Subject: Small assembly robot for our own lines

We assemble small electrical goods in eleven plants. We run and repair the machines ourselves. Hand loading of screwdriving and press stations is now our bottleneck, and we want one standard four-axis tabletop SCARA robot for it, 1,500 a year. Our target price is 9,000 dollars each, without the control cabinet.

It must carry 6 kg at 450 mm reach, with 180 mm of vertical stroke, and press down with 150 N continuously. The tool end must get down to 150 mm above the table. We need ±152° at the shoulder, ±147.5° at the elbow and ±360° at the tool, at 420, 720 and 2,400°/s, and 1,100 mm/s vertically. On crowded tables we must be able to set narrower hard limits for shoulder and elbow.

Our tables have four M8 threads on a 150 mm square and two 6 mm pins, 110 mm apart, on the line of the front threads. The base may take 200 mm of width and 300 mm of depth, without mating plugs. Two people must be able to lift the robot, so 35 kg at most. Our grippers clamp on a 20 mm h7 shaft end, 25 mm long, and need a 10 mm tube led through it.

The gripper also needs 15-pin and 9-pin D-sub lines, and two 6 mm and two 4 mm air lines at 5 bar, from the base to the arm. Nothing may hang outside where it can catch on a neighbour.

The halls are dry, at 5 to 40 °C. Our cabinet supplies 200 V servo power, 24 V and 5 V. After a power cut the load must not sink, and the robot must still know its position. Our technicians must be able to change any cable or hose at the table without opening a greased gear.

---

**What the brief loads**

1. **Swinging.** With 6 kg at full stretch, we estimate 2.5 kg m² about the shoulder and 0.65 kg m² about the elbow. We allow 0.2 s to full speed. The shoulder then needs 2.5 × 7.33 / 0.2 = 92 N m, and the elbow 0.65 × 12.6 / 0.2 = 41 N m.

2. **Tilting and pressing.** Load and arm weight tilt the shoulder with about 67 N m. The lift must push 150 N continuously and carry some 65 N of load and shaft.

**Where the motors sit**

3. **The shoulder drive hangs in the column.** Motor, gear and cable space reach 288 mm down from the arm, whose underside is 314 above the table. A motor beside the column would need a belt and more of the 200 mm width.

4. **The elbow motor stands on the elbow axis.** The alternative is a motor in the base with a belt through the inner arm. That saves about 1.4 kg at 200 mm, or 0.06 of 2.5 kg m², and needs a second shaft through the shoulder. It isn't worth it.

**Two fast joints from one motor type**

5. **Strain wave gears, chosen by speed.** At 420°/s the shoulder turns at 70 rpm, so 80:1 asks for 5,600 rpm. At 720°/s the elbow's 50:1 asks for 6,000 rpm. All motors are bought for that speed.
   - Shoulder: 1.27 N m × 80 × 0.75 = 76 N m rated. The gear allows 178 N m at peak, against 92 needed.
   - Elbow: 1.27 × 50 × 0.7 = 44 N m rated and 73 at peak, against 41.

   Both use the same 400 W motor, which serves the price and spares.

6. **One crossed roller bearing carries each joint**, 100 x 125 x 13 at the shoulder and 90 x 115 x 13 at the elbow. A small ball bearing on each flange's neck takes a share of the tilt and centres the gear housing. The housing's spigot has 0.2 of play, so the two bearings don't fight.

7. **Hard limits are M10 bolts**, 3° beyond each range. Spare holes limit the shoulder to 78° and the elbow to 128° a side.

**Fifteen lines through two turning joints**

8. **A rolling loop in each joint.** An outside hose is cheapest, but the brief forbids it. A hollow gear would have to pass a bundle about 21 mm across, twist it by 304°, and push the motor to one side. Instead the lines pass a window in the output flange and lie in a drum as a U, which rolls half as far as the joint turns. A moulded acetal carrier keeps its legs apart.

9. **The drum's height follows from the air tubes.** We ask for 7.5 diameters of bend radius. In 100 mm of height the 6 mm tubes roll on 46.5 mm, or 7.75 diameters, but the drum's own curve brings that below 7.5.

10. **At the elbow the drum rises past the gear.** Stacked end to end, gear and motor would stand 48 mm higher, and the dome with them.

11. **The harness can be changed with the gears shut.** It has no plug between connector plate and dome. Lids, end caps, dome, rear window and an opening in each drum give access. Four rubber grommets under steel forks anchor it.

**Lift and roll on one shaft**

12. **A hollow ball screw spline, 20 mm across, with two turning nuts.** A screw beside a separate quill would need a carriage and more guides. The 14 mm bore takes the tool's tube. Length: 142.5 between the stop faces, 193 of travel, two 10 mm collars and 29.5 for the gripper make 385 mm.

13. **Lift:** 200 W, 36 to 60 teeth, 20 mm lead. 0.64 × 60/36 × 2π / 0.02 × 0.87 = 290 N. Full speed needs 5,500 rpm.

14. **Roll:** 100 W through two belts, 66/16 × 64/18 = 14.7:1. That gives 0.32 × 14.7 × 0.9 = 4.2 N m. One belt from 16 teeth would need a pulley of 224 mm, and the arm is 144 wide. The second belt limits the peak to 8.6 N m, a pull of 8.6 / 0.0306 = 281 N.

**Structure at 1,500 a year**

15. **Base, outer arm frame and gear housings are gravity die cast in A356.** Milling them from solid wastes most of the metal, and grey iron would weigh 2.7 times as much. The base needs a sand core, because its room is wider than its throat.

16. **The inner arm is a 6063 extrusion**, 120 x 59, with 10 mm decks. It needs a cheap die and no sand core. One lid and one end cap each serve twice.

**How the pieces are made**

- A356 castings: machined on seats and joints, with draft and machining stock.
- Output flanges, spacers, intermediate shaft and sleeves: C45, turned. Stop collars: 303 stainless, turned and slit.
- Top ring, clamps, motor flanges, nut bracket and intermediate housing: 6061, turned. One bore in the bracket lines up both nuts.
- Made pulleys: turned from bar with finished teeth, so no gear cutting.
- Plates, panel, keepers, belt flange and panel bracket: laser cut sheet; only the bracket is bent. Harness brackets: cut from aluminium plate and milled.
- Dome (flame-retardant ABS), belt cover, lids, caps and acetal carriers: injection moulded, drawn straight where possible.
- Grommets: pressed NBR. Encoder boards: FR4.
- Bought: motors with absolute encoders, gears, bearings, ball screw spline, belts, lift brake, connectors, and a lithium cell at each encoder board to keep the turn counts.

**Order of assembly**

1. Build each joint on the bench: bearing, flange, clamp, neck bearing, carrier, housing, seal, gear, motor.
2. Fit the shaft, nuts, belts, small motors and brake in the outer arm.
3. Lower the shoulder drive into the base, then bolt on the inner and outer arms.
4. Thread the lines one by one at mid-travel, turn each carrier by hand to draw in its loop, and clamp the grommets.
5. Close plates, dome and panel, clamp the upper stop collar on the shaft, and close lids and caps.

For a cable change, only steps 4 and 5 are undone, and the bottom cover stays on. The shoulder drive can't be lifted out until the harness is drawn.

**Check against the brief**

- 6 kg at 450 mm: met on drive torque with one joint accelerating at a time, 178 and 73 N m against an estimated 92 and 41. With both at once, the elbow would need about 83 N m, so the controller then stretches the ramp from 0.2 to 0.23 s. That still takes 72 of the 73 N m, so the ramp must be set from the measured inertia.
- Stroke: met, 180 mm, with 9 and 4 mm to the stops.
- Tool end at 150 mm or lower: met, 119.
- 150 N down: met, 290 N rated. The roll drive must hold the shaft against 150 × 0.02 / 2π = 0.48 N m meanwhile, and has 4.2.
- Ranges: met at the joints, with stops at ±155° and ±150.5°. With the elbow folded, the shaft can reach the connector box, so the controller bars a zone behind the column, 170 mm wide and to 260 from the shoulder axis.
- Speeds: met one axis at a time, with motors for 6,000 rpm; the elbow needs all of it. Motor torque falls up there, so the ramps' 92 / (80 × 0.75) = 1.5 N m and 41 / (50 × 0.7) = 1.2 N m must be checked on the torque curves, or the ramps lengthened. Full lift and full roll in the adverse direction would ask 6,170 rpm of the lift motor, so the controller then holds the lift to 1,060 mm/s.
- Narrower hard limits: met in angle, one spare setting on each side of each joint, but missed in strength. The bolts are meant for peak drive torque and a slow hit, not for a runaway at full speed. Before release they must give way to stronger stops with buffers for at least ½ × 2.5 × 7.33² = 67 J at the shoulder and ½ × 0.65 × 12.6² = 52 J at the elbow, plus what the motors add, and a test at full speed with 6 kg. Within the present 3°, or 3.7 and 3.5 mm at the bolts, that would take 18 and 15 kN on average, so the buffers need more angle, and the belt cover must clear the upper lid over it.
- Table fit: met in place, with four 11 mm holes on the 150 mm square and two 6 mm holes 110 apart on the front line. The pins' tolerances must be asked for before both of these stay round.
- Base: met, 182 of 200 wide and about 254 of 300 deep with its fittings.
- Mass: met at about 29 of 35 kg; weigh the first robot.
- Gripper: met, 29.5 mm of free shaft for 25, and a 14 mm bore for the 10 mm tube.
- User lines, nothing outside: met from the base to the panel on the dome. It is missed from there to the shaft, where the gripper's own lines run in the open. A guide on the outer arm must hold their slack close to the shaft through full stroke and roll; its shape has to be tried with a gripper on. The loops' flex life is to be tested, since the curve round the drum tightens the 6 mm tubes to about 5 diameters. They must be rated for that bend at 5 bar and 65 °C, or the drum must grow.
- 40 °C hall: to be tested. We expect some 65 °C at the elbow gear, so we buy air tube that is sold for 80 °C. Motor torque in the warm dome has to be worked out, and a start at 5 °C tried.
- Load must not sink: missed. The brake holds the screw nut, but roll has no brake. 65 N on a 20 mm lead turns the shaft with 0.21 N m, which only the roll drive's friction resists. That is too little to trust above someone's hands, so before release the roll motor must get a spring-applied brake. That makes it some 35 mm longer, and how the lift motor's plate and the encoder board with its leads make room has still to be worked out.
- Position kept: met by absolute encoders and cells, for about 2.4 Ah / 0.1 mA = 24,000 h without power.
- Cabinet supply: met, 200 V for motors, 24 V for brake and lamp, 5 V for encoders.
- Cable change with gears shut: met in access, by a 49 x 72 mm opening in each drum; drawing in a loop at the table is still to be tried.
- Price: not costed; this must be done against the 9,000 dollars before release. The shared motor, cup gears, extruded arm, gravity dies and pulley bar serve it.

The shaft is bare, so this robot is not for cleanrooms or wash-down. Repeatability has no target and must be measured.

The model doesn't have the changes named above yet: it still has the M10 bolts as hard limits, and it lacks the stronger stops with buffers, the roll brake, the room for both, and the guide for the gripper's lines.

design.py (build123d, millimetres) builds the pieces and their assembly, and ends with product, the parts list, where each made piece names the folder of its shop programs. Its other words: bodies: what moves as one, the first standing still; joins: how the copies of a body hold; joints: a tree, each at 0 in the pose drawn; flexible: thin and springy; stops: copies that meet at the end of a range; couples: gears, screws, belts and cables; cables: drawn only; order: each copy with the way it comes from, and how far; show: about six seconds of the product at work; stands: false if it is held, hung or bolted down; mounted: what a wall, door or bench holds; in_place: wound, tied or threaded where it sits; carries: the load of its use; yearly: how many are made in a year; spec: the ratings, loads, sizes and flows of such a product; drives: what moves each axis; tools: tool points with their payload; unit: two parts of one bought reducer or screw. Part 1 of 5:

FILE: design.py
"""Four-axis tabletop SCARA robot: 450 mm reach, 180 mm stroke, 6 kg payload."""

import math
from functools import cache
from types import SimpleNamespace
from typing import NamedTuple

from build123d import *


UP, DOWN, LEFT, RIGHT, FRONT, REAR = (0, 0, 1), (0, 0, -1), (-1, 0, 0), (1, 0, 0), (0, -1, 0), (0, 1, 0)
FOOTED = (Align.CENTER, Align.CENTER, Align.MIN)
FIT, GEAR_FIT = 0.04, 0.01  # off the diameter of a pilot, and of one that lines up a strain wave set
LEAD_IN = 0.5
PITCH = {3: 0.5, 4: 0.7, 5: 0.8, 6: 1.0, 8: 1.25, 10: 1.5}  # ISO 261
CLEAR = {3: 3.4, 4: 4.5, 5: 5.5, 6: 6.6, 8: 9.0}  # ISO 273
DOWEL_D, DOWEL_L, DOWEL_PRESS = 5, 12, 0.02  # ISO 2338; tight in its blind hole, a slip fit in the other
PRESS_GAP = 0.1  # keeps a face clear of the piece that is clamped beside it
RING_GAP = 0.4  # stays open beside a bearing's ring, so that the screws also clamp one that is 0.12 under its width

# ---- Axes; heights are above the table
LINK_1, LINK_2 = 200, 250
SHOULDER_RANGE, SHOULDER_STOP, SHOULDER_POSE = 152, 155, -90  # the base faces -y
ELBOW_RANGE, ELBOW_STOP = 147.5, 150.5
SHOULDER_SHORT_STOP, ELBOW_SHORT_STOP = 78, 128  # with the stop bolts moved to their spare holes
STROKE, SHAFT_LOWEST, SHAFT_Z = 180, 119, 271
OVERTRAVEL, UNDERTRAVEL = 9, 4  # beyond the stroke, until a collar meets its stop
ARM_Z, ARM_H = 314, 59
FRAME_Z = 387

# ---- Base
FOOT_W, FOOT_H, FOOT_R, FOOT_PAD_Z, FOOT_PAD_FROM, FOOT_PAD_R = 180, 18, 14, 15.5, 64.5, 6
TABLE_BOLTS, TABLE_HOLE, TABLE_BOLT_L, TABLE_WASHER_T = 150, 11, 30, 4  # four M8 on a 150 square
LOCATING_X, LOCATING_D = 55, 6
COLUMN_D, COLUMN_WALL, COLUMN_TOP, COLUMN_BLEND = 161, 8, 284.7, 6
THROAT_D, THROAT_Z, RIM_SEAT_D = 130, 249, 154
CAST_DRAFT, CAST_STOCK = 1.5, 1.5
BOX_W, BOX_Y, BOX_Z0, BOX_Z1, BOX_R, BOX_RIM, BOX_ARCH = 117, 140, 5, 283, 10, 12, 235
HATCH_Y, HATCH_Z, HATCH_W, HATCH_T, HATCH_SCREWS, HATCH_WINDOW = 65.5, 93.5, 88, 1.5, 79, 66
REAR_Z, REAR_PLATE, REAR_WINDOW, REAR_SCREWS = 144, (106, 262), (84, 232), (96, 240)
EARTH_X, EARTH_Y, EARTH_ZS, EARTH_BOSS, EARTH_PAD = -35, 130, (128, 140, 152), (14, 36), 12  # the base's earth boss, inside the connector box
FLOOR_Z, FLOOR_HOLE, COVER_D, COVER_Z, COVER_PCD = 17, 124, 148, 5.5, 137
SHEET, BEND_R = 2, 2
RING_D, RING_Z0, RING_Z1, RING_PCD = 160, 11, 29 - PRESS_GAP, 141  # heights from the arm's underside
SHOULDER_STOP_R, ELBOW_STOP_R, ELBOW_STRIKER_R = 71, 68.5, 66.5

# ---- Strain wave joints; z runs from the inner arm's face toward the motor
BEARING_W, SPLINE_SCREWS, CUP_SCREWS, CUP_BOSS, SPACER_T, GRIP_T, NOSE_H, SPACER_RECESS = 13, 16, 8, 3, 3, 0.2, 4.2, 1.3
NECK_BEARING_W, NECK_PRESS, NECK_SLIP, NECK_FLOAT = 7, 0.01, 0.02, 1  # the neck's bearing shares the arm's tilt: tight on the neck, while its outer ring floats
SEAL_W, SEAL_RISE, SEAL_LIP, TRACK_UNDER = 4, 5, (2, 1.5), 0.1  # the seal's track is under size, so that the bearing slides over it
CLAMP_T, CLAMP_ANGLES, CLAMP_OPENING, TRAY_H, TRAY_WALL = 8, range(56, 332, 25), (26, 41), 24, 1.8
GUIDE_W, GUIDE_FROM, GUIDE_TO, GUIDE_BACK = 4, 100, 320, 1  # the tray's inner wall, which is open where the harness comes in, and stands back from the screws
# The spigot only clamps the crossed roller bearing. The neck's bearing centres the housing on the flange, so that the two bearings don't fight.
SPIGOT_L, SPIGOT_PLAY, RIM_T, ROOF_T, DRUM_DRAFT, POT_WALL = 6, 0.2, 10, 12, 1, 3
PILOT_D, PILOT_H, ARM_PCD, ARM_BOLT_ANGLES, ARM_DOWEL_R = 30, 4, 66, range(61, 300, 34), 23
ADAPTER_T, ADAPTER_RECESS, ADAPTER_LAP, ADAPTER_TURN, O_CORD, O_DEPTH = 20, 7, 2.5, 25, 1.5, 1.2
WELL_D, WELL_CONE, WELL_PLAY, ADAPTER_RIM, MOTOR_RECESS_D = 85, 30, 0.4, 7, 81  # the elbow's drum rises past its gear, so its motor flange is sunk in a well
PLUG_W, PLUG_HUB_D, PLUG_HUB_L, PLUG_SCREW_Z, PLUG_SLEEVE_D = 7, 24, 5.7, 9.8, 18
END_WASHER, NIPPLE_L = (5.5, 18, 2), 7  # ISO 7094
# Between bearing and gear each housing is a drum, in which the harness lies in a rolling loop.
WINDOW_L, WINDOW_W, WINDOW_R, WINDOW_TURN = 21, 28, 5.5, 180  # it enters through the flange, under a lid of the arm
NOTCH_H, NOTCH_R, FLAT_DEPTH = 28, 6.5, 2.5  # and leaves on a tangent, along the housing's -x
NOTCH_STEPS = ((27, 17), (4, 6))  # each step's floor from the axis, and its side from the middle of the harness; the deep one clears the elbow's pot
SERVICE_FROM, SERVICE_YS, SERVICE_R, SERVICE_RIM = 39, (-37, 12), 8.5, 2  # it is laid and changed through an opening beside the notch
LOOP_H = 100  # from the tray's floor to the ceiling: each line's U has a radius of more than 7.5 diameters
HARNESS_W, HARNESS_HALF, HARNESS_PLAY = 13, 12, 0.5
RAMP_W, RAMP_L, GALLERY_CORNER = 2.5, 5, 2  # the resting leg lies in a gallery as narrow as the tray, into which a ramp leads it
HARNESS_BLOCK, HARNESS_SCREWS, HARNESS_SCREW_Z = (26, 50, 12), (36.5, 49.5), 17  # from the middle of the grommet
GROMMET_L, GROMMET_NOSE, GROMMET_HEAD, GROMMET_SQUEEZE, GROMMET_SHIFT = 12, 2, (34, 2), 0.3, 1.5  # its holes lie off centre, to give the entry's bend room
KEEPER_SIZE, KEEPER_SHIFT, KEEPER_MOUTH, KEEPER_SCREWS, KEEPER_PLAY = (23.6, 50), 1.2, (20.4, 27.4), 41, 0.8
CARRIER_WALL, CARRIER_PLAY, CARRIER_DRAFT, SADDLE_BACK, CARRIER_GAP = 2, 0.4, 0.5, 3, 80  # the gap ends so many degrees beyond the start of the U
CARRIER_RELIEF = 0.5  # off the carrier's height, so that a long moulding still turns freely when warm


def joint(**sizes):
    """A joint's sizes, with the levels that follow from them."""
    j = SimpleNamespace(**sizes)
    j.far = j.seat + BEARING_W
    j.rim_z0, j.rim_z1, j.floor = j.far + SPIGOT_L, j.far + SPIGOT_L + RIM_T, j.far + CLAMP_T
    j.throat_r, j.flat = j.bearing_od / 2 - 3.5, j.drum_d / 2 - FLAT_DEPTH
    j.ceiling = j.floor + LOOP_H
    j.roof, j.exit_z, j.sunk = j.ceiling + ROOF_T, j.ceiling - HARNESS_HALF, j.pot_z < j.ceiling
    j.hub_r, j.gallery_r, j.carrier_h = j.loop_r - HARNESS_W / 2 - HARNESS_PLAY, j.throat_r - RAMP_W, LOOP_H - 2 * TRAY_H - CARRIER_RELIEF
    j.guide_r, j.ramp_z = j.hub_r - GUIDE_BACK, j.ceiling - TRAY_H + (-RAMP_L if j.sunk else 2 * HARNESS_PLAY)
    j.neck_bearing_z = j.pot_z + 2 * LEAD_IN
    j.lip_z = j.neck_bearing_z + NECK_BEARING_W + NECK_FLOAT
    j.seal_z, j.seal_d, j.track_d = j.lip_z + SEAL_LIP[1], j.neck_d + 2 * SEAL_RISE, j.neck_d - TRACK_UNDER
    j.neck_z = j.seal_z + SEAL_W + LEAD_IN
    j.cup_z = j.neck_z + GRIP_T
    j.spline_z0 = j.cup_z + j.cup_l
    j.spline_z1 = j.spline_z0 + j.spline_t
    j.adapter_z = j.spline_z1 - ADAPTER_LAP
    j.motor_z = j.adapter_z + ADAPTER_T
    j.top, j.mouth_d, j.adapter_rim = (j.roof, WELL_D, ADAPTER_RIM) if j.sunk else (j.adapter_z, j.spline_d, ADAPTER_T)
    j.adapter_h = j.top - j.adapter_z + j.adapter_rim
    j.body_d, j.adapter_pcd = j.mouth_d + 22, j.mouth_d + 12
    return j


# hand: 1 where z points up; spare: degrees of the loop's resting leg at mid-travel
# Size 25 set, 80:1, in a crossed roller bearing 100 x 125 x 13, with a 6809 on the neck
SHOULDER = joint(ratio=80, flange_d=120, flange_h=10, foot_d=104, foot_h=0.5, seat=14, bearing_id=100, bearing_od=125, window_r=36, loop_r=49.5, hand=-1, exit_turn=-15, spare=125,
                 root_d=50, hollow=(24, 120), neck_d=45, neck_bearing_d=58, pot_z=135, rim_d=153.8, drum_d=127, cup_d=64.2, cup_l=24,
                 boss_d=40, boss_bore=20, cup_pcd=30, cup_m=6, spline_d=85, spline_t=10, spigot_d=67, spline_pcd=75, spline_m=4, spline_screw=18, cup_screw=16)
# Size 20 set, 50:1, in a crossed roller bearing 90 x 115 x 13, with a 6807 on the neck
ELBOW = joint(ratio=50, flange_d=115, flange_h=13, foot_d=90, foot_h=1.5, seat=17, bearing_id=90, bearing_od=115, window_r=31, loop_r=44.5, hand=1, exit_turn=0, spare=110,
              root_d=40, hollow=(20, 84), neck_d=35, neck_bearing_d=47, pot_z=90, rim_d=133, drum_d=116, cup_d=51.4, cup_l=21.5,
              boss_d=31.6, boss_bore=16, cup_pcd=24, cup_m=5, spline_d=70, spline_t=7.5, spigot_d=54, spline_pcd=62, spline_m=3, spline_screw=15, cup_screw=15)
ELBOW_RIM_W, ELBOW_RIM_PCD, ELBOW_RIM_ANGLES = 122, 124, [half + angle for half in (0, 180) for angle in (-41, -25, -9, 9, 25, 41)]

# ---- Servo motors, with the usual 60 and 40 mm flanges
MOTOR_400 = SimpleNamespace(square=60, length=86, flange=6.5, spigot=50, pcd=70, m=5, shaft=14, reach=30, cap=46)
MOTOR_200 = SimpleNamespace(**{**vars(MOTOR_400), "length": 70})
MOTOR_100 = SimpleNamespace(square=40, length=68.5, flange=5, spigot=30, pcd=46, m=4, shaft=8, reach=25, cap=36)
ENCODER_L, SOCKET_OUT, SOCKET_W, SOCKET_Y, FLAT, SHAFT_STEP, SHAFT_TAP = 20, 11, 12, 6, 0.5, 3.5, 12

# ---- Inner arm
ARM_W = 120
ARM_X0, ARM_X1, ARM_BOW, ARM_R = -245.5, 59.5, 2, 6
ARM_DECK, ARM_SIDE, ARM_FLAT, ARM_SKIM = 10, 6, 39.5, 0.3
LID_L, LID_W, LID_H, LID_R, LID_EDGE, LID_SCREWS, LID_SEAT = 118, 98, 7, 20, 6, (94, 84), 5.7
LID_XS, OPENING = (-9.5, -186.5), (104, 77)
CAP_L, CAP_EDGE, CAP_SCREW_Y, CAP_SCREW_Z, CAP_RECESS = 11.5, 5.5, 48, 17, 2
SKIN, LIP, LIP_H = 2.4, 1.5, 2

PLAN_HALF = 72
PLAN_NOSE, PLAN_NOSE_R, PLAN_TAIL, PLAN_TAIL_R = 302, 54, -101, 38
SKIRT_Z0, SKIRT_Z1, SKIRT_DRAFT, DOME_WALL = 1, 60, 1, 3
# z, front, length and width of the front corner, rear, length and width of the rear corner, half width at the elbow
DOME_ROWS = [(58, 298.5, 50, 48, -96, 34, 34, 68.5), (83, 296.5, 48, 46, -94.5, 33, 33, 67.3), (103, 292.5, 45, 43, -93.3, 33, 33, 66.4),
             (123, 284, 41, 37, -92, 32, 32, 65.4), (138, 271, 36, 30, -91, 32, 32, 64.7), (153, 251, 30, 22, -90, 32, 32, 64),
             (168, 226, 26, 16, -88.5, 31, 31, 63.3), (183, 198.5, 27, 15, -85.5, 30, 30, 62.6), (198, 165, 32, 15, -79.5, 28, 26, 61.9),
             (211, 129, 40, 15, -69.5, 26, 21, 61.2), (221, 90, 44, 14, -56, 24, 17, 60), (227, 57, 38, 12, -42, 22, 13, 57),
             (230.5, 29, 23, 9, -25, 18, 9, 52), (232, 11, 8, 6, -8, 7, 6, 46)]
FLUTE_XS, FLUTE_Z, FLUTE_LOW, FLUTE_HIGH, FLUTE_SCREW, FLUTE_BLEND = (39.5, 205), 61, (11.5, 14.5), (18, 22), 9.5, 5
TOWER_D, TOWER_Z, TOWER_STEP, TOWER_FOOT_D, TOWER_FOOT_Z, TOWER_BLEND = 48, 198, 183, 57, 125, 3
LAMP_X, LAMP_Z, LAMP_BOSS_D, LAMP_THREAD = 179, 202, 34, 16
PANEL_X, PANEL_Z, PANEL_SLOPE, PANEL_T, PANEL_SIZE, PANEL_SCREWS = 107, 223, 10, 1.5, (106, 66), (94, 50)
PAD_SIZE, PAD_R, PAD_DRAFT = (114, 78), 7, 2
INSERT_D, INSERT_L, INSERT_BOSS = 5, 6, (9.5, 8)  # the panel is screwed to four brass inserts in the dome
PANEL_WINDOW = [(-50, -17), (-42, -19), (-36, -28), (37, -28), (42, -19), (42, 19), (37, 28), (-36, 28), (-42, 19), (-50, 17)]  # the panel passes through it on edge
PANEL_PORTS = {"air 6 grey": (12, 17), "air 6 black": (-8, 17), "air 4 grey": (27, -1), "air 4 black": (15, -17), "button": (32, 18), "user 15": (-24, 0), "user 9": (-42, 0)}
FRAME_GAP, FRAME_WALL, FRAME_FLOOR, FRAME_H, DECK_Z, ELBOW_BOSS_D = 4.2, 5.8, 8, 51, 14, 140
STRIKER_BOSS_D, STRIKER_BOSS_Z = 16, 16  # round the thread of the elbow's striker
COVER_STEP, COVER_DEEP, COVER_NOSE_Z, COVER_NOSE_D, COVER_WALL = -11, -23, -37.5, 58, 2
CHANNEL_RS, CHANNEL_DEPTH, CHANNEL_WALL = (14, 36), 8.5, 4  # for the first roll belt
COVER_WAISTS = (3.5, 1.2)  # by so much the ducts of the two upper steps are narrower than the round nose, which meets them in a crease
COVER_TUCK = 4.5  # beside the intermediate pulley the first step's flanks lean in by so much, to clear the upper lid with the elbow at its stop
COVER_RS, COVER_LUG_D, COVER_LUGS = (17.5, 37, 37), 13, [(125, 27), (125, -27), (LINK_2, 40.5), (LINK_2, -40.5)]
LEG_Y, LEG_X0, LEG_X1, LEG_TOP, LEG_RIB, LEG_FEET = -33, 56, 124, 160, 12, [(78, -55), (108, -55)]
FRAME_EARTHS = [(x, -y) for x, y in LEG_FEET]  # two bosses like those under the bracket

# ---- Ball screw spline and its drives
SHAFT_D, SHAFT_BORE, SHAFT_L, SHAFT_LEAD, SHAFT_TURN = 20, 14, 385, 20, -80  # tool face: 20 h7 with a 14 bore
HELIX_FROM, HELIX_TURNS, BALL_D, BALL_DEPTH, TOOL_FLAT, TOOL_MARKS = 118, 13, 3.2, 1.1, (10, 20), [(0, 9), (-115, 10)]  # marks: angle, radius
COLLAR_D, COLLAR_T, COLLAR_ZS, COLLAR_SLIT, COLLAR_SCREW_X, COLLAR_SEAT = 40, 10, (29.5, 375), 1.5, 14.5, 4.5
NUT_D, NUT_PCD, RACE_D, RACE_L, RACE_FLANGE_D, RACE_FLANGE_T, RACE_PCD, RACE_TURN = 43.5, 36, 56, 25, 72, 6, 64, 30
SPLINE_NUT_Z, SPLINE_NUT_L, SPLINE_RACE_Z, SCREW_NUT_Z, SCREW_NUT_L, SCREW_RACE_Z = -9, 54, 11, 92, 42, 81
BRACKET_D, NUT_HOLE_D, GREASE_PORT = 74, 48, 14
SLEEVE_D, SLEEVE_Z, SLEEVE_BORE, SLEEVE_FLANGE, SLEEVE_T, SLEEVE_PCD, PULLEY_BORE = 34, -39.5, 22, 48, 3, 41, 26
BELT_PITCH, BELT_LINE, BELT_BACK = 3, 0.38, 1.2  # 3GT
GROOVE_DEPTH, GROOVE_R, GROOVE_FLANK, TOOTH_TIP_R = 1.16, 0.85, 15, 0.25  # the 3GT pulley groove
LIFT_TEETH, ROLL_TEETH_1, ROLL_TEETH_2 = (36, 60, 110), (16, 66, 97), (18, 64, 88)  # driver, follower, belt
BELT_1_Z, BELT_1_W, BELT_2_Z, BELT_2_W, LIFT_BELT_Z, LIFT_BELT_W = 0.5, 6, -16.7, 15, 106.1, 9
PULLEY_Z0, PULLEY_Z1, PULLEY_Z2, CUP_D = -17.2, -1.2, 7, 44
# Two 7001, back to back: their load centres lie 29 apart, and the lower one takes 290 N of the belts' pull
PINION_D, PINION_BEARING_D, PINION_BEARING_W, PINION_BEARING_ZS, PINION_SHIM = 12, 28, 8, (3.5, 16), (12, 18, 1)
KNURL_D, STUB_D, KNURL_PRESS, PINION_COLLAR, BELT_FLANGE_D, BELT_FLANGE_T = 12.5, 8, 0.04, (16, 1), 21, 1
CARTRIDGE_D, CARTRIDGE_FLANGE, CARTRIDGE_Z, CARTRIDGE_T, TENSION = 34, 56, 17, 5, 3
CARTRIDGE_SCREWS = [(13, 19, 0), (13, -19, 0)]  # ahead of the lift motor, where a key reaches them
WASHERS = {4: (4.3, 9, 0.8), 5: (5.3, 10, 1)}  # ISO 7089, on the slots that tension the belts
ROLL_PLATE, ROLL_PLATE_T, ROLL_PLATE_SCREWS, LIFT_PLATE_T, POST_L, POSTS = (50, 74), 4, (34, 60), 5, 85, (36, 88)
BRAKE_D, BRAKE_T, BRAKE_PCD, BRAKE_POST = 71, 15, 63, 14

# ---- Harness and electrics
# diameter, and place in the harness: out from the elbow's axis (in toward the shoulder's), and up from the floor of a tray
# The thickest lines lie on the outside of each loop's U, the thinnest on its inside.
LINES = {"air 6 grey": (6, -3.25, -8.5), "air 6 black": (6, 3.25, -8.5),
         "roll power": (4, -4.4, -3), "lift power": (4, 0, -3), "elbow power": (4, 4.4, -3),
         "user 15 A": (4, -4.4, 1.5), "user 15 B": (4, 0, 1.5), "user 9": (4, 4.4, 1.5),
         "air 4 grey": (4, -4.4, 6), "air 4 black": (4, 0, 6), "earth": (4, 4.4, 6),
         "brake power": (3, -4.95, 9.8), "elbow signal": (3, -1.65, 9.8), "roll signal": (3, 1.65, 9.8), "lift signal": (3, 4.95, 9.8)}
REAR_PORTS = {"power": (23, -56), "signal": (23, -96), "air 6 grey": (-30, -64), "air 6 black": (-30, -44), "air 4 black": (-9, -44),
              "air 4 grey": (-9, -64), "user 9": (-19, -84), "user 15": (-19, -104)}
PORT_THREAD, ROUND_THREAD, DSUB = 12, 25, {"user 15": (33.3, 25.3), "user 9": (25, 17)}  # IEC 60807-3: screw centres, shell
BOARD_SIZE, BOARD_T, BOARD_HOLES, STANDOFF_L = (56, 44), 1.6, (48, 36), 8
BOARD_PORTS = {"trunk": (0, 12), "A": (-18, -7), "B": (0, -7), "C": (18, -7), "cell": (-19, 6)}
REAR_BOARD, REAR_CLIP, REAR_EARTH = (-12, 84), (30, 72), (6, 36)
LEG_BOARD, LEG_CLIP, LEG_BLOCK, LEG_EARTH = (90, 116), (93, 108), (90, 151), (68, 76)
ARM_EARTH, PANEL_EARTH, LUG_T, LUG_L, STUD_L = (44, 32.5), (-8, -17), 0.8, 14, 8  # ARM_EARTH: from each joint toward the other
BLOCK_SIZE, BLOCK_SCREWS, CELL_D, CELL_L, CLIP_BORE, CLINCH_HOLE = (44, 14, 16), 52, 14.5, 50.5, 13.7, {3: 4.2, 4: 5.4}


# ---------------------------------------------------------------- places
def polar(r, angle, z=0):
    return (r * math.cos(math.radians(angle)), r * math.sin(math.radians(angle)), z)


def ring(pcd, count, z=0, start=0):
    return [polar(pcd / 2, start + 360 * k / count, z) for k in range(count)]


def corners(size, z=0, x=0):
    return [(x + a * size[0] / 2, b * size[1] / 2, z) for a, b in ((1, 1), (-1, 1), (-1, -1), (1, -1))]


def moved(points, x=0, y=0, z=0):
    return [(p[0] + x, p[1] + y, p[2] + z) for p in points]


def facing(point, out):
    return Plane(origin=point, z_dir=out).location


def tip_r(teeth):
    return teeth * BELT_PITCH / (2 * math.pi) - BELT_LINE


def centres(teeth):
    """Distance between two pulleys under a belt of stock length."""
    small, large, belt = (n * BELT_PITCH for n in teeth)
    free = belt - (small + large) / 2
    return (free + math.sqrt(free ** 2 - 2 * ((large - small) / math.pi) ** 2)) / 4


def stop_angle(stop, striker_r, striker_head, stop_r):
    """Where an M10 stop bolt stands, from the dead side of a joint."""
    reach = (striker_head + 16) / 2
    return 180 - stop - math.degrees(math.acos((striker_r ** 2 + stop_r ** 2 - reach ** 2) / (2 * striker_r * stop_r)))


def loop_end(j, turn):
    """Where in its housing the U of a harness loop begins, with the joint turned from mid-travel."""
    return 270 + j.spare + turn / 2


def slope(degrees):
    return math.tan(math.radians(degrees))


PINION_X = LINK_2 - centres(ROLL_TEETH_2)
ROLL_MOTOR_X = PINION_X - centres(ROLL_TEETH_1)
LIFT_MOTOR_X = LINK_2 - centres(LIFT_TEETH)
ROLL_MOTOR_Z, LIFT_MOTOR_Z = DECK_Z + ROLL_PLATE_T, DECK_Z + POST_L
BRAKE_Z = LIFT_MOTOR_Z + LIFT_PLATE_T + BRAKE_POST
PLAN_R = ((PLAN_NOSE - PLAN_NOSE_R) ** 2 + PLAN_HALF ** 2 - PLAN_NOSE_R ** 2) / (2 * (PLAN_HALF - PLAN_NOSE_R))
RIM_SEAT_Z, RING_Z2 = ARM_Z - SHOULDER.rim_z1, SHOULDER.rim_z0 - RING_GAP
ELBOW_DROP = ARM_Z + ARM_H - FRAME_Z
FLUTES = [(x, side * (PLAN_HALF - x * x / (2 * PLAN_R))) for x in FLUTE_XS for side in (1, -1)]
DOME_SCREWS = [(x, y - math.copysign(FLUTE_SCREW, y), FLUTE_Z) for x, y in FLUTES]
DOME_SEAT_Z = SKIRT_Z1 - DOME_WALL
CUP_FLOOR = SHAFT_LOWEST - UNDERTRAVEL + COLLAR_ZS[1] - FRAME_Z
PANEL = Plane(origin=(PANEL_X, 0, PANEL_Z), x_dir=(1, 0, -slope(PANEL_SLOPE)), z_dir=(slope(PANEL_SLOPE), 0, 1))

AT_BASE = Pos(0, 0, TABLE_BOLT_L - FOOT_PAD_Z - TABLE_WASHER_T)  # the table's face; its bolts reach down to z = 0
AT_SHOULDER = AT_BASE * Plane((0, 0, ARM_Z), LEFT, DOWN).location
AT_COLUMN = AT_BASE * Plane((0, 0, ARM_Z), FRONT, DOWN).location
AT_ELBOW = AT_BASE * Pos(-LINK_1, 0, ARM_Z + ARM_H)
AT_ARM = AT_BASE * Pos(0, 0, ARM_Z + ARM_H / 2)
AT_FRAME = AT_BASE * Pos(-LINK_1, 0, FRAME_Z) * Rot(Z=180)
AT_QUILL = AT_FRAME * Pos(LINK_2, 0, 0)
AT_PINION = AT_FRAME * Pos(PINION_X, 0, 0)
AT_SHAFT = AT_BASE * Pos(-LINK_1 - LINK_2, 0, SHAFT_Z) * Rot(Z=SHAFT_TURN)
AT_SPLINE = AT_QUILL * Rot(Z=SHAFT_TURN + 180)
AT_PANEL = AT_FRAME * PANEL.location
AT_LEG = AT_FRAME * Plane((0, LEG_Y, 0), RIGHT, FRONT).location
AT_REAR = AT_BASE * Plane((0, BOX_Y + SHEET, REAR_Z), LEFT, REAR).location
AT_FLANGE_1, AT_FLANGE_2 = AT_SHOULDER * Rot(Z=WINDOW_TURN), AT_ELBOW * Rot(Z=WINDOW_TURN)
AT_HOUSING_1, AT_HOUSING_2 = AT_COLUMN * Rot(Z=SHOULDER.exit_turn), AT_ELBOW * Rot(Z=ELBOW.exit_turn)  # their openings face the connector plate and the room under the user panel
AT_EXITS = [at * Plane((-j.flat, -j.loop_r, j.exit_z + GROMMET_SHIFT), FRONT, LEFT).location for j, at in ((SHOULDER, AT_HOUSING_1), (ELBOW, AT_HOUSING_2))]
AT_CARRIER_1 = AT_HOUSING_1 * Pos(0, 0, SHOULDER.ceiling - TRAY_H + HARNESS_PLAY) * Rot(Z=loop_end(SHOULDER, -SHOULDER_POSE)) * Rot(X=180)
AT_CARRIER_2 = AT_HOUSING_2 * Pos(0, 0, ELBOW.floor + TRAY_H) * Rot(Z=loop_end(ELBOW, 0))
AT_MOTOR_1 = AT_HOUSING_1 * Pos(0, 0, SHOULDER.motor_z) * Rot(Y=180)
AT_MOTOR_2 = AT_HOUSING_2 * Pos(0, 0, ELBOW.motor_z) * Rot(Y=180)
AT_MOTOR_3 = AT_FRAME * Pos(LIFT_MOTOR_X, 0, LIFT_MOTOR_Z) * Rot(Z=90)
AT_MOTOR_4 = AT_FRAME * Plane((ROLL_MOTOR_X, 0, ROLL_MOTOR_Z), REAR, DOWN).location
AT_LIDS = [AT_ARM * Pos(LID_XS[0], 0, ARM_H / 2), AT_ARM * Pos(LID_XS[1], 0, -ARM_H / 2) * Rot(X=180)]
AT_CAPS = [AT_ARM * Plane((ARM_X1, 0, 0), REAR, RIGHT).location, AT_ARM * Plane((ARM_X0, 0, 0), FRONT, LEFT).location]
AT_BOARDS = [AT_REAR * Pos(*REAR_BOARD, -STANDOFF_L) * Rot(Y=180), AT_LEG * Pos(*LEG_BOARD, SHEET - STANDOFF_L) * Rot(Y=180)]
AT_CLIPS = [AT_REAR * Pos(*REAR_CLIP, -SHEET) * Rot(Y=180), AT_LEG * Pos(*LEG_CLIP, SHEET)]
AT_EARTHS = [AT_REAR * Pos(*REAR_EARTH, -SHEET) * Rot(Y=180), AT_LEG * Pos(*LEG_EARTH, 0) * Rot(Y=180),
             AT_ARM * Pos(-ARM_EARTH[0], ARM_EARTH[1], ARM_DECK - ARM_H / 2) * Rot(Z=90),
             AT_ARM * Pos(ARM_EARTH[0] - LINK_1, ARM_EARTH[1], ARM_H / 2 - ARM_DECK) * Rot(Y=180) * Rot(Z=90),
             *[AT_BASE * Plane((EARTH_X, EARTH_Y, z), DOWN, REAR).location for z in EARTH_ZS],
             *[AT_FRAME * Pos(*at, FRAME_H) * Rot(Z=turn) for at, turn in zip(FRAME_EARTHS, (60, 90))],
             AT_PANEL * Pos(*PANEL_EARTH, -PANEL_T) * Rot(X=180)]
AT_BLOCK = AT_LEG * Pos(*LEG_BLOCK, 0) * Rot(Y=180)
AT_LAMP = AT_FRAME * Pos(LAMP_X, 0, LAMP_Z) * Rot(Z=90)
AT_GROMMETS = [AT_EXITS[0] * Pos(0, 0, HARNESS_BLOCK[2]), *[at * Plane((j.window_r, 0, 0), LEFT, DOWN).location for j, at in ((SHOULDER, AT_FLANGE_1), (ELBOW, AT_FLANGE_2))],
               AT_EXITS[1] * Pos(0, 0, HARNESS_BLOCK[2])]


def ports(name):
    """The two ends of a user line: on the base and on the dome."""
    return [AT_REAR * Pos(*REAR_PORTS[name]), AT_PANEL * Pos(*PANEL_PORTS[name]) * Rot(Z=90)]


# ---------------------------------------------------------------- features
class Holes(NamedTuple):
    """A pattern of like holes. at: their mouths; out: the way that they open; seat: a counterbore's diameter and depth."""
    name: str
    at: list
    out: tuple
    d: float
    depth: float
    kind: str = "clear"
    through: bool = True
    seat: tuple = None

    @property
    def core(self):
        return round(self.d - PITCH[self.d] + 0.01, 1) if self.kind == "tap" else round(self.d - 0.2, 1) if self.kind == "ream" else self.d

    @property
    def drilled(self):
        return self.depth + (0 if self.through else 2 * PITCH[self.d] if self.kind == "tap" else 1)


def blind(name, at, out, m, screwed_in):
    return Holes(name, at, out, m, screwed_in + 2 * PITCH[m], "tap", False)


def dowel_hole(at, out, depth):
    return Holes("dowel", [at], out, DOWEL_D - DOWEL_PRESS, depth, "ream", False)


def chamfered(profile):
    """Points (r, z), where a third number breaks that corner."""
    points = []
    for before, here, after in zip(profile[-1:] + profile[:-1], profile, profile[1:] + profile[:1]):
        if len(here) == 2:
            points.append(here)
            continue
        for other in (before, after):
            share = here[2] / math.dist(here[:2], other[:2])
            points.append((here[0] + (other[0] - here[0]) * share, here[1] + (other[1] - here[1]) * share))
    return points


def section(profile):
    with BuildSketch(Plane.XZ) as sketch:
        with BuildLine():
            Polyline(*chamfered(profile), close=True)
        make_face()
    return sketch.sketch


def turned(profile):
    with BuildPart() as part:
        revolve(section(profile), Axis.Z)
    return part.part


def tube(bore, d, z0, z1, edge=0):
    """Profile of a ring, or of a rod if it has no bore."""
    edges = (edge,) if edge else ()
    inner = edges if bore else ()
    return [(bore / 2, z0, *inner), (d / 2, z0, *edges), (d / 2, z1, *edges), (bore / 2, z1, *inner)]


def drill(table):
    """Cuts hole patterns from the piece in hand."""
    for h in table:
        mouth = [(0, 0), (h.seat[0] / 2, 0), (h.seat[0] / 2, -h.seat[1]), (h.d / 2, -h.seat[1])] if h.seat else [(0, 0), (h.d / 2, 0)]
        point = [(h.core / 2, -h.depth), (h.core / 2, -h.drilled), (0, -h.drilled - 0.3 * h.core)]
        cutter = turned(list(dict.fromkeys(mouth + [(h.d / 2, -h.depth)] + ([(0, -h.depth)] if h.through else point))))
        with Locations(*[facing(p, h.out) for p in h.at]):
            add(cutter, mode=Mode.SUBTRACT)


def rounded(size, r, plane=Plane.XY, at=(0, 0)):
    with BuildSketch(plane) as sketch:
        with Locations(at):
            RectangleRounded(*size, r)
    return sketch.sketch


def outline(points, r=0, plane=Plane.XY):
    with BuildSketch(plane) as sketch:
        with BuildLine():
            Polyline(*points, close=True)
        make_face()
        if r:
            fillet(sketch.vertices(), r)
    return Sketch([Face(f.outer_wire()) if f.normal_at().dot(plane.z_dir) > 0 else -Face(f.outer_wire()) for f in sketch.sketch.faces()])


def hull(circles, z=0):
    """The outline that a belt takes round circles (x, r) in a row."""
    spans = []
    for (xa, ra), (xb, rb) in zip(circles, circles[1:]):
        cos = (ra - rb) / (xb - xa)
        sin = math.sqrt(1 - cos * cos)
        spans.append(((xa + ra * cos, ra * sin), (xb + rb * cos, rb * sin)))
    with BuildSketch(Plane.XY.offset(z)) as sketch:
        with BuildLine():
            for side in (1, -1):
                for a, b in spans:
                    Line((a[0], side * a[1]), (b[0], side * b[1]))
                for (_, a), (b, _), (_, r) in zip(spans, spans[1:], circles[1:]):
                    RadiusArc((a[0], side * a[1]), (b[0], side * b[1]), side * r)
            for (x, y), tip in ((spans[0][0], circles[0][0] - circles[0][1]), (spans[-1][1], sum(circles[-1]))):
                ThreePointArc((x, y), (tip, 0), (x, -y))
        make_face()
    return sketch.sketch


def post(at, d, z0, z1, draft, mode=Mode.ADD):
    """Drafted round bosses, d across at z1."""
    with Locations(*[(p[0], p[1], 0) for p in at]):
        add(turned([(0, z0), (d / 2 + abs(z1 - z0) * slope(draft), z0), (d / 2, z1), (0, z1)]), mode=mode)


def hexagon(across, z0, z1, mode=Mode.ADD):
    with BuildSketch(Plane.XY.offset(z0)) as sketch:
        RegularPolygon(across / 2, 6, major_radius=False)
    extrude(sketch.sketch, z1 - z0, mode=mode)


class Flange(NamedTuple):
    """A square bend from the edge a to b of a sheet that lies to its left. In face, x runs from a toward b, and -y away from the bend."""
    a: tuple
    b: tuple
    up: bool
    face: Sketch


def folded(web, flanges):
    with BuildPart() as part:
        extrude(web, SHEET, dir=UP)
        for f in flanges:
            along = Vector(f.b) - Vector(f.a)
            root = Plane(origin=f.a, x_dir=along, z_dir=UP).location
            hinge = Axis((0, 0, SHEET + BEND_R if f.up else -BEND_R), LEFT if f.up else RIGHT)
            edge = Face(Wire.make_polygon([(0, 0, 0), (along.length, 0, 0), (along.length, 0, SHEET), (0, 0, SHEET)]))
            leaf = Solid.extrude(f.face.face(), (0, 0, SHEET)).rotate(hinge, 90)
            add([Solid.revolve(edge, 90, hinge).moved(root), leaf.moved(root)])
    return part.part


def plate(sketch, thickness, holes=()):
    with BuildPart() as part:
        extrude(sketch, thickness, dir=UP)
        drill(holes)
    return part.part


def round_holes(at, d):
    with Locations(*[p[:2] for p in at]):
        Circle(d / 2, mode=Mode.SUBTRACT)


def slots(at, m):
    with Locations(*[p[:2] for p in at]):
        SlotOverall(CLEAR[m] + TENSION, CLEAR[m], mode=Mode.SUBTRACT)


# ---------------------------------------------------------------- base
HATCH = Plane((0, -HATCH_Y, HATCH_Z), RIGHT, FRONT)
REAR_SCREWS_AT = [(x * REAR_SCREWS[0] / 2, k * REAR_SCREWS[1] / 2, 0) for x, k in ((1, -1), (1, 0), (1, 1), (-1, 1), (-1, 0), (-1, -1))]
BASE_HOLES = [
    Holes("table bolts", corners((TABLE_BOLTS, TABLE_BOLTS)), DOWN, TABLE_HOLE, FOOT_H),
    Holes("locating holes", [(x, -TABLE_BOLTS / 2, 0) for x in (-LOCATING_X, LOCATING_X)], DOWN, LOCATING_D, FOOT_H, "ream"),
    blind("bottom cover", ring(COVER_PCD, 4, COVER_Z, 45), DOWN, 4, 6),
    blind("ring bolts", ring(RING_PCD, 8, RIM_SEAT_Z, 22.5), UP, 6, 14.5),
    Holes("rim screws' heads", ring(RING_PCD, 4, RIM_SEAT_Z, 45), UP, 8.5, 4, through=False),
    dowel_hole((0, -RING_PCD / 2, RIM_SEAT_Z), UP, 7),
    Holes("access plate", [tuple(HATCH.from_local_coords(p)) for p in corners((HATCH_SCREWS, HATCH_SCREWS))], FRONT, 4, COLUMN_WALL + 0.5, "tap"),
    blind("connector plate", [(x, BOX_Y, REAR_Z + z) for x, z, _ in REAR_SCREWS_AT], REAR, 4, 6),
    blind("earth screws", [(EARTH_X, EARTH_Y, z) for z in EARTH_ZS], REAR, 4, 7.2)]  # bare of paint under the lugs


@cache
def base_outside(stock=0):
    """Foot, column and connector box; the die parts at y = 0."""
    half, fall = FOOT_W / 2, FOOT_W / 2 * slope(1)
    with BuildPart() as foot:
        with BuildSketch() as footprint:
            Polygon((half + fall / 2, 0), (half - fall / 2, half), (fall / 2 - half, half), (-half - fall / 2, 0), align=None)
            fillet(footprint.vertices().group_by(Axis.Y)[-1], FOOT_R)
        extrude(amount=FOOT_H + 1)
        split(bisect_by=Plane((0, 0, FOOT_H), RIGHT, (0, slope(1), 1)), keep=Keep.BOTTOM)
        fillet([e for e in foot.faces().sort_by(Axis.Z)[-1].edges() if e.center().Y > 1], 2)
        mirror(about=Plane.XZ)
    with BuildPart() as part:
        add(foot.part)
        with Locations((0, 0, 2)):
            Cylinder(COLUMN_D / 2, COLUMN_TOP - 2, align=FOOTED, rotation=(0, 0, 90))
        fillet([e for e in part.edges() if abs(math.hypot((e @ 0.3).X, (e @ 0.3).Y) - COLUMN_D / 2) < 0.01 and e.bounding_box().max.Z < FOOT_H + 1], COLUMN_BLEND)
        box = rounded((BOX_W, BOX_Z1 - BOX_Z0), BOX_R, Plane((0, 0, (BOX_Z0 + BOX_Z1) / 2), LEFT, REAR))
        extrude(box, BOX_Y + stock, taper=1)
        high = HATCH_W / 2 + 2
        recess = [(-HATCH_Y - 1, HATCH_Z - high), (-HATCH_Y - 1, HATCH_Z + high), (-half, HATCH_Z + high + 3), (-half, HATCH_Z - high - 3)]
        extrude(outline(recess, plane=Plane.YZ), half, both=True, mode=Mode.SUBTRACT)
    return part.part


@cache
def base_room(stock=0):
    """The room inside; with stock, the sand core."""
    inner = COLUMN_D / 2 - COLUMN_WALL
    with BuildPart() as box:
        size = (BOX_W - 2 * COLUMN_WALL - 4, BOX_Z1 - COLUMN_WALL - FLOOR_Z)
        extrude(rounded(size, 5, Plane((0, 0, FLOOR_Z + size[1] / 2), LEFT, REAR)), BOX_Y - BOX_RIM)
        fillet(box.edges().group_by(Axis.Y)[-1], 3)
        add(turned(tube(0, COLUMN_D, BOX_ARCH, COLUMN_TOP)), mode=Mode.SUBTRACT)
    with BuildPart() as part:
        throat, seat = THROAT_D / 2 - stock, RIM_SEAT_D / 2 - stock
        add(turned([(0, -10), (FLOOR_HOLE / 2, -10), (FLOOR_HOLE / 2, FLOOR_Z), (inner, FLOOR_Z, 4), (inner, THROAT_Z, 4), (throat, THROAT_Z),
                    (throat, RIM_SEAT_Z + stock), (seat, RIM_SEAT_Z + stock), (seat, COLUMN_TOP + 10), (0, COLUMN_TOP + 10)]))
        high, back = HATCH_W / 2 + COLUMN_WALL, COLUMN_WALL - HATCH_Y
        wall = [(back, HATCH_Z - high), (back, HATCH_Z + high), (back - 20, HATCH_Z + high + 10), (back - 20, HATCH_Z - high - 10)]
        extrude(outline(wall, plane=Plane.YZ), COLUMN_D, both=True, mode=Mode.SUBTRACT)
        add(box.part)
        extrude(rounded((HATCH_WINDOW, HATCH_WINDOW), 8, HATCH.offset(-15)), 30, taper=CAST_DRAFT)
        extrude(rounded(REAR_WINDOW, 8, Plane((0, BOX_Y - BOX_RIM - 1, REAR_Z), LEFT, REAR)), 30, taper=CAST_DRAFT)
        boss = Plane((EARTH_X + EARTH_PAD / 2 - 1, EARTH_Y + CAST_STOCK, EARTH_ZS[1]), LEFT, REAR)
        extrude(rounded((BOX_W / 2, EARTH_BOSS[1]), 3, boss, (BOX_W / 4, 0)), -EARTH_BOSS[0] - CAST_STOCK, mode=Mode.SUBTRACT)
    return part.part

def make_base():
    with BuildPart() as part:
        add(base_outside())
        add(base_room(), mode=Mode.SUBTRACT)
        add(turned(tube(0, COVER_D + 2, -1, COVER_Z)), mode=Mode.SUBTRACT)
        with Locations(HATCH):
            Box(FOOT_W, HATCH_W + 2, 10, align=FOOTED, mode=Mode.SUBTRACT)
        for x, y, _ in corners((2, 2)):
            pad = Plane((x * (FOOT_PAD_FROM - FOOT_PAD_R + 30), y * FOOT_PAD_FROM, FOOT_PAD_Z + FOOT_PAD_R + 1), RIGHT, (0, y, 0))
            extrude(rounded((60, 2 * FOOT_PAD_R + 2), FOOT_PAD_R, pad), 40, mode=Mode.SUBTRACT)
        with Locations((EARTH_X, EARTH_Y, EARTH_ZS[1])):
            Box(EARTH_PAD, 2 * CAST_STOCK, 2 * EARTH_BOSS[1], align=(Align.CENTER, Align.MIN, Align.CENTER), mode=Mode.SUBTRACT)
        drill(BASE_HOLES)
    return part.part


def access_plate_flat():
    with BuildSketch() as sketch:
        RectangleRounded(HATCH_W, HATCH_W, 2)
        round_holes(corners((HATCH_SCREWS, HATCH_SCREWS)), CLEAR[4])
    return sketch.sketch


def make_access_plate():
    return plate(access_plate_flat(), HATCH_T)


def dsub_cutout(name, at, turn):
    span, shell = DSUB[name]
    with Locations(Pos(*at) * Rot(Z=turn)):
        RectangleRounded(shell + 1, 9.4, 2.5, mode=Mode.SUBTRACT)
        round_holes([(-span / 2, 0), (span / 2, 0)], 3.2)


def connector_plate_flat():
    with BuildSketch() as sketch:
        RectangleRounded(*REAR_PLATE, 5)
        round_holes(REAR_SCREWS_AT, CLEAR[4])
        for name, at in REAR_PORTS.items():
            if name in DSUB:
                dsub_cutout(name, at, 0)
            else:
                round_holes([at], (PORT_THREAD if "air" in name else ROUND_THREAD) + 0.4)
        round_holes([*moved(corners(BOARD_HOLES), *REAR_BOARD), REAR_CLIP], CLINCH_HOLE[3])
        round_holes([REAR_EARTH], CLINCH_HOLE[4])
    return sketch.sketch


def make_connector_plate():
    return plate(connector_plate_flat(), SHEET)


def bottom_cover_flat():
    with BuildSketch() as sketch:
        Circle(COVER_D / 2)
        round_holes(ring(COVER_PCD, 4, 0, 45), CLEAR[4])
    return sketch.sketch


def make_bottom_cover():
    return plate(bottom_cover_flat(), SHEET)


def leaf(length, reach, start=0):
    """A flange's outline, with round outer corners."""
    with BuildSketch() as sketch:
        with Locations((start, 0)):
            Rectangle(length, reach, align=(Align.MIN, Align.MAX))
        fillet(sketch.vertices().group_by(Axis.Y)[0], 3)
    return sketch.sketch


def keeper_screws(x, z):
    return [(x, side * KEEPER_SCREWS / 2, z) for side in (1, -1)]


def grommet_seat(x, z, way, through):
    """Cuts the window for a grommet and the recess for its head from the piece in hand; way: into that piece."""
    extrude(rounded((WINDOW_L, WINDOW_W), WINDOW_R, Plane.XY.offset(z), (x, 0)), through, dir=way, mode=Mode.SUBTRACT)
    extrude(rounded((WINDOW_L, GROMMET_HEAD[0]), WINDOW_R, Plane.XY.offset(z), (x, 0)), GROMMET_HEAD[1], dir=way, mode=Mode.SUBTRACT)


HARNESS_HOLES = [Holes("screws", [(-along, HARNESS_SCREW_Z, HARNESS_BLOCK[2]) for along in HARNESS_SCREWS], UP, CLEAR[4], HARNESS_BLOCK[2]),
                 blind("keeper", keeper_screws(0, HARNESS_BLOCK[2]), UP, 3, 6)]


def harness_bracket_outline():
    x, y, reach, low = HARNESS_BLOCK[0] / 2, HARNESS_BLOCK[1] / 2, HARNESS_SCREWS[1] + 6, HARNESS_SCREW_Z - 4.8
    return outline([(-x, -y), (x, -y), (x, y), (-reach, y), (-reach, low), (-x, low)], 5.5)


def make_harness_bracket():
    """Holds the fixed end of a harness loop before the notch of its housing."""
    with BuildPart() as part:
        extrude(harness_bracket_outline(), HARNESS_BLOCK[2], dir=UP)
        grommet_seat(0, HARNESS_BLOCK[2], DOWN, HARNESS_BLOCK[2])
        drill(HARNESS_HOLES)
    return part.part


SHOULDER_STOP_ANGLES = [side * stop_angle(stop, SHOULDER_STOP_R, 16, SHOULDER_STOP_R) for stop in (SHOULDER_STOP, SHOULDER_SHORT_STOP) for side in (1, -1)]
RING_PROFILE = [(SHOULDER.throat_r, RING_Z0, LEAD_IN), (RING_D / 2, RING_Z0, LEAD_IN), (RING_D / 2, RING_Z1, LEAD_IN), (SHOULDER.rim_d / 2, RING_Z1),
                (SHOULDER.rim_d / 2, RING_Z2, LEAD_IN), (SHOULDER.bearing_od / 2, RING_Z2, LEAD_IN), (SHOULDER.bearing_od / 2, SHOULDER.seat), (SHOULDER.throat_r, SHOULDER.seat)]
RING_HOLES = [
    Holes("ring bolts", ring(RING_PCD, 8, RING_Z0, 22.5), DOWN, CLEAR[6], RING_Z2 - RING_Z0, seat=(11, 6.5)),
    Holes("stop bolts", [polar(SHOULDER_STOP_R, 180 + angle, RING_Z0) for angle in SHOULDER_STOP_ANGLES], DOWN, 10, RING_Z2 - RING_Z0, "tap"),
    blind("gear housing", ring(RING_PCD, 4, RING_Z2, 45), UP, 4, 10),
    Holes("grease nipple", [(-RING_D / 2, 0, SHOULDER.seat + BEARING_W / 2)], LEFT, 6, (RING_D - SHOULDER.bearing_od) / 2 + 0.2, "tap")]  # at the rear


def make_top_ring():
    with BuildPart() as part:
        revolve(section(RING_PROFILE), Axis.Z)
        drill(RING_HOLES)
    return part.part


# ---------------------------------------------------------------- shoulder and elbow
ARM_BOLTS = [polar(ARM_PCD / 2, angle) for angle in ARM_BOLT_ANGLES]  # the rest of the circle is the window's


def clamp_screws(j, z):
    return [polar(j.bearing_id / 2 - 4.5, angle, z) for angle in CLAMP_ANGLES]


def flange_profile(j):
    pilot, nose, face = (PILOT_D - FIT) / 2, (j.boss_bore - GEAR_FIT) / 2, j.far - RING_GAP
    shoulder, seat, root, neck, hollow = j.bearing_id / 2 + 4, j.bearing_id / 2, j.root_d / 2, (j.neck_d + NECK_PRESS) / 2, j.hollow[0] / 2
    return [(0, j.hollow[1]), (hollow, j.hollow[1]), (hollow, -PILOT_H), (pilot, -PILOT_H, LEAD_IN), (pilot, 0), (j.foot_d / 2, 0), (j.foot_d / 2, j.foot_h),
            (j.flange_d / 2, j.foot_h, LEAD_IN), (j.flange_d / 2, j.flange_h, LEAD_IN), (shoulder, j.flange_h), (shoulder, j.seat), (seat, j.seat), (seat, face, LEAD_IN),
            (root, face), (root, j.neck_bearing_z, 0.8), (neck, j.neck_bearing_z), (neck, j.lip_z - LEAD_IN), (j.track_d / 2, j.lip_z), (j.track_d / 2, j.neck_z, 0.8),
            (nose, j.neck_z), (nose, j.neck_z + NOSE_H, 0.3), (0, j.neck_z + NOSE_H)]


def flange_holes(j):
    return [blind("arm bolts", ARM_BOLTS, DOWN, 6, 10), dowel_hole((-ARM_DOWEL_R, 0, 0), DOWN, 7), blind("keeper", keeper_screws(j.window_r, 0), DOWN, 3, 6),
            blind("bearing clamp", clamp_screws(j, j.far - RING_GAP), UP, 4, 6.5),
            blind("flexspline", ring(j.cup_pcd, CUP_SCREWS, j.neck_z), UP, j.cup_m, j.cup_screw - GRIP_T - CUP_BOSS - SPACER_T)]


def output_flange(j):
    with BuildPart() as part:
        revolve(section(flange_profile(j)), Axis.Z)
        grommet_seat(j.window_r, 0, UP, j.far)
        drill(flange_holes(j))
    return part.part


def make_shoulder_flange():
    return output_flange(SHOULDER)


def make_elbow_flange():
    return output_flange(ELBOW)


def clamp_profile(j, tray=True):
    """Presses the bearing's inner ring and shields its seal; its rim makes a tray, which takes the harness round. Without tray, as it is turned."""
    bore, land, outer, top = j.root_d / 2 + 0.05, j.bearing_id / 2 + 4.5, j.throat_r - 1, CLAMP_T + TRAY_H
    wall = outer - TRAY_WALL if tray else j.guide_r - GUIDE_W
    return [(bore, 0, LEAD_IN), (land, 0), (land, 0.5), (outer, 0.5, 0.3), (outer, top, 0.3), (wall, top), (wall, CLAMP_T), (bore, CLAMP_T, LEAD_IN)]


def clamp_guide(j):
    with BuildSketch(Plane.XY.offset(CLAMP_T)) as sketch:
        SlotArc(Edge.make_circle(j.guide_r - GUIDE_W / 2, Plane.XY, GUIDE_FROM, GUIDE_TO), GUIDE_W)
    return sketch.sketch


def clamp_holes(j):
    return [Holes("screws", clamp_screws(j, CLAMP_T), UP, CLEAR[4], CLAMP_T, seat=(7.5, 4.4))]


def clamp_opening(j):
    """Middle of the opening over the flange's window, longer on the side where the harness bends away."""
    return j.window_r + (WINDOW_L - CLAMP_OPENING[0]) / 2, (CLAMP_OPENING[1] - WINDOW_W) / 2


def bearing_clamp(j):
    with BuildPart() as part:
        revolve(section(clamp_profile(j)), Axis.Z)
        extrude(clamp_guide(j), TRAY_H, dir=UP)
        extrude(rounded(CLAMP_OPENING, WINDOW_R, at=clamp_opening(j)), CLAMP_T, mode=Mode.SUBTRACT)
        drill(clamp_holes(j))
    return part.part


def make_shoulder_clamp():
    return bearing_clamp(SHOULDER)


def make_elbow_clamp():
    return bearing_clamp(ELBOW)


@cache
def carrier_body(hand, wall):
    """The carrier's ring as one solid, from the edge of its skirt at z = 0; with a wall, the room under its shelf.
    The harness passes through a gap in it, round a saddle, and the gap's far side lets the U push the ring on."""
    j = ELBOW if hand > 0 else SHOULDER
    high, saddle, lean = j.carrier_h, j.carrier_h / 2, j.carrier_h * slope(CARRIER_DRAFT)
    bore, rim = j.hub_r - CARRIER_WALL + wall, j.throat_r - CARRIER_PLAY - wall
    front, far = saddle - SADDLE_BACK, 2 * j.throat_r
    below = [(front + 2, saddle), (front + 2, 0)] if wall else [(front + saddle * slope(1), 0)]
    crest, brow, toe = ((hand * (y - SADDLE_BACK), saddle + z) for y, z, _ in (polar(saddle - wall, angle) for angle in (90, 45, 0)))
    with BuildPart() as gap:
        with BuildSketch(Plane.YZ):
            with BuildLine():
                ThreePointArc(crest, brow, toe)
                Polyline(toe, *[(hand * y, z) for y, z in (*below, (far, 0), (far, high + 1), (-SADDLE_BACK, high + 1))], crest)
            make_face()
        extrude(amount=far, dir=RIGHT)
        toward = Vector(polar(1, hand * (CARRIER_GAP + 90)))
        split(bisect_by=Plane(toward * wall, z_dir=toward - Vector(0, 0, slope(CARRIER_DRAFT))), keep=Keep.BOTTOM)
        if not wall:
            post([(0, 0)], 2 * (j.hub_r - lean), 0, high + 1, CARRIER_DRAFT, Mode.SUBTRACT)
    with BuildPart() as part:
        revolve(section([(bore - lean, 0), (rim, 0), (rim - lean, high - wall), (bore, high - wall)]), Axis.Z)
        add(gap.part, mode=Mode.SUBTRACT)
        if not wall:
            fillet(part.edges().filter_by(lambda e: e.bounding_box().size.Z > high - 1).sort_by(lambda e: hand * e.center().Y)[-1], CARRIER_WALL)
        if j.sunk:  # the shelf's edge follows the housing's ramp
            revolve(section([(rim, high - RAMP_L), (rim, high + RAMP_L), (rim - 2 * RAMP_W, high + RAMP_L)]), Axis.Z, mode=Mode.SUBTRACT)
    return part.part


def carrier(j):
    """Lies between the two legs of a harness loop and goes round with its U; the upper leg rests on its shelf.
    The elbow's stands on the rim of its tray, the shoulder's on a foot, which is also the lower leg's inner wall."""
    with BuildPart() as part:
        add(carrier_body(j.hand, 0))
        add(carrier_body(j.hand, CARRIER_WALL), mode=Mode.SUBTRACT)
        if j is SHOULDER:
            hub, foot = j.hub_r - j.carrier_h * slope(CARRIER_DRAFT), TRAY_H - HARNESS_PLAY
            lean = foot * slope(CARRIER_DRAFT)
            revolve(section([(hub - CARRIER_WALL + lean, -foot), (hub - lean, -foot), (hub, 0), (hub - CARRIER_WALL, 0)]), Axis.Z)
    return part.part


def make_shoulder_carrier():
    return carrier(SHOULDER)


def make_elbow_carrier():
    return carrier(ELBOW)


def pot_profile(j):
    """The elbow's neck bearing and gear lie in a pot that hangs from the ceiling; its step keeps the carrier down. The gallery is cast round it."""
    pot_r, step, tip = j.spline_d / 2 + POT_WALL, j.ceiling - TRAY_H + 2 * CARRIER_PLAY, j.spigot_d / 2 + POT_WALL
    lean = lambda z0, z1: (z1 - z0) * slope(DRUM_DRAFT)
    return [(tip - lean(j.pot_z, step), j.pot_z), (tip, step, GALLERY_CORNER), (pot_r - lean(step, j.ceiling), step, LEAD_IN), (pot_r, j.ceiling, GALLERY_CORNER),
            (j.gallery_r - lean(j.ramp_z + RAMP_L, j.ceiling), j.ceiling, GALLERY_CORNER)]


def ramp(j):
    return [(j.gallery_r, j.ramp_z + RAMP_L), (j.throat_r, j.ramp_z)]


def well_cone(j, d, z):
    """From the diameter of the circular spline at z, out to d."""
    return [(j.spline_d / 2, z), (d / 2, z + (d - j.spline_d) / 2 * slope(WELL_CONE))]


def housing_profile(j):
    """The harness chamber is bored smooth wherever the carrier runs. The neck's bearing comes in from its side, and the seal from the gear's."""
    spigot, groove, seat = (j.bearing_od - SPIGOT_PLAY) / 2, j.mouth_d / 2 + 2, (j.neck_bearing_d + NECK_SLIP) / 2
    seal, lip = j.seal_d / 2, j.seal_d / 2 - SEAL_LIP[0]
    body = [] if j.sunk else [(j.body_d / 2, j.roof), (j.body_d / 2, j.top, LEAD_IN)]
    well = well_cone(j, j.mouth_d, j.adapter_z + ADAPTER_RECESS - WELL_PLAY)[::-1] if j.sunk else []
    gallery = pot_profile(j) if j.sunk else [(j.gallery_r, j.ceiling)]
    return [(spigot, j.far, LEAD_IN), (spigot, j.rim_z0), (j.rim_d / 2, j.rim_z0, LEAD_IN), (j.rim_d / 2, j.rim_z1, LEAD_IN), (j.drum_d / 2, j.rim_z1),
            (j.drum_d / 2, j.roof, LEAD_IN), *body, (groove, j.top), (groove, j.top - O_DEPTH),
            (j.mouth_d / 2, j.top - O_DEPTH, 0.3), *well, (j.spline_d / 2, j.spline_z0), (j.spigot_d / 2, j.spline_z0, LEAD_IN), (j.spigot_d / 2, j.neck_z),
            (seal, j.neck_z, LEAD_IN), (seal, j.seal_z), (lip, j.seal_z), (lip, j.lip_z), (seat, j.lip_z), (seat, j.pot_z, LEAD_IN), *gallery,
            *ramp(j), (j.throat_r, j.far, 0.3)]


def service_opening(j):
    """Its middle and its size, seen from -x. It lies where the loop never comes, and at mid-travel the flange's window stands behind it."""
    low, high = j.floor + TRAY_H + SERVICE_RIM, j.ceiling - SERVICE_RIM
    return (-SERVICE_FROM, sum(SERVICE_YS) / 2, (low + high) / 2), (high - low, SERVICE_YS[1] - SERVICE_YS[0])


def housing_notch(j):
    """The middle and the size of each step, seen from -x; the harness leaves through it."""
    outer = j.drum_d / 2 + NOTCH_R
    return [((-floor, (side - j.loop_r - outer) / 2, j.ceiling + 1.2 - NOTCH_H / 2), (NOTCH_H, outer - j.loop_r + side)) for floor, side in NOTCH_STEPS]


def housing_holes(j):
    table = [blind("circular spline", ring(j.spline_pcd, SPLINE_SCREWS, j.spline_z0), UP, j.spline_m, j.spline_screw - j.spline_t),
             blind("motor flange", ring(j.adapter_pcd, 4, j.top, ADAPTER_TURN), UP, 4, 7),
             blind("harness bracket", [(-j.flat, along - j.loop_r, j.exit_z + GROMMET_SHIFT + HARNESS_SCREW_Z) for along in HARNESS_SCREWS], LEFT, 4, 6)]
    if j is ELBOW:
        return table + [Holes("rim screws", [polar(ELBOW_RIM_PCD / 2, a, j.rim_z0) for a in ELBOW_RIM_ANGLES], DOWN, CLEAR[4], RIM_T)]
    return table + [Holes("ring bolts", ring(RING_PCD, 8, j.rim_z0, 22.5 - j.exit_turn), DOWN, CLEAR[6], RIM_T),
                    Holes("rim screws", ring(RING_PCD, 4, j.rim_z0, 45 - j.exit_turn), DOWN, CLEAR[4], RIM_T),
                    Holes("dowel", [polar(RING_PCD / 2, -j.exit_turn, j.rim_z0)], DOWN, DOWEL_D, RIM_T, "ream")]


DOWEL_SLOT = [(ELBOW_RIM_PCD / 2 + along, 0, 0) for along in (-0.5, 0.5)]  # clocks the elbow's housing, and leaves it free to centre
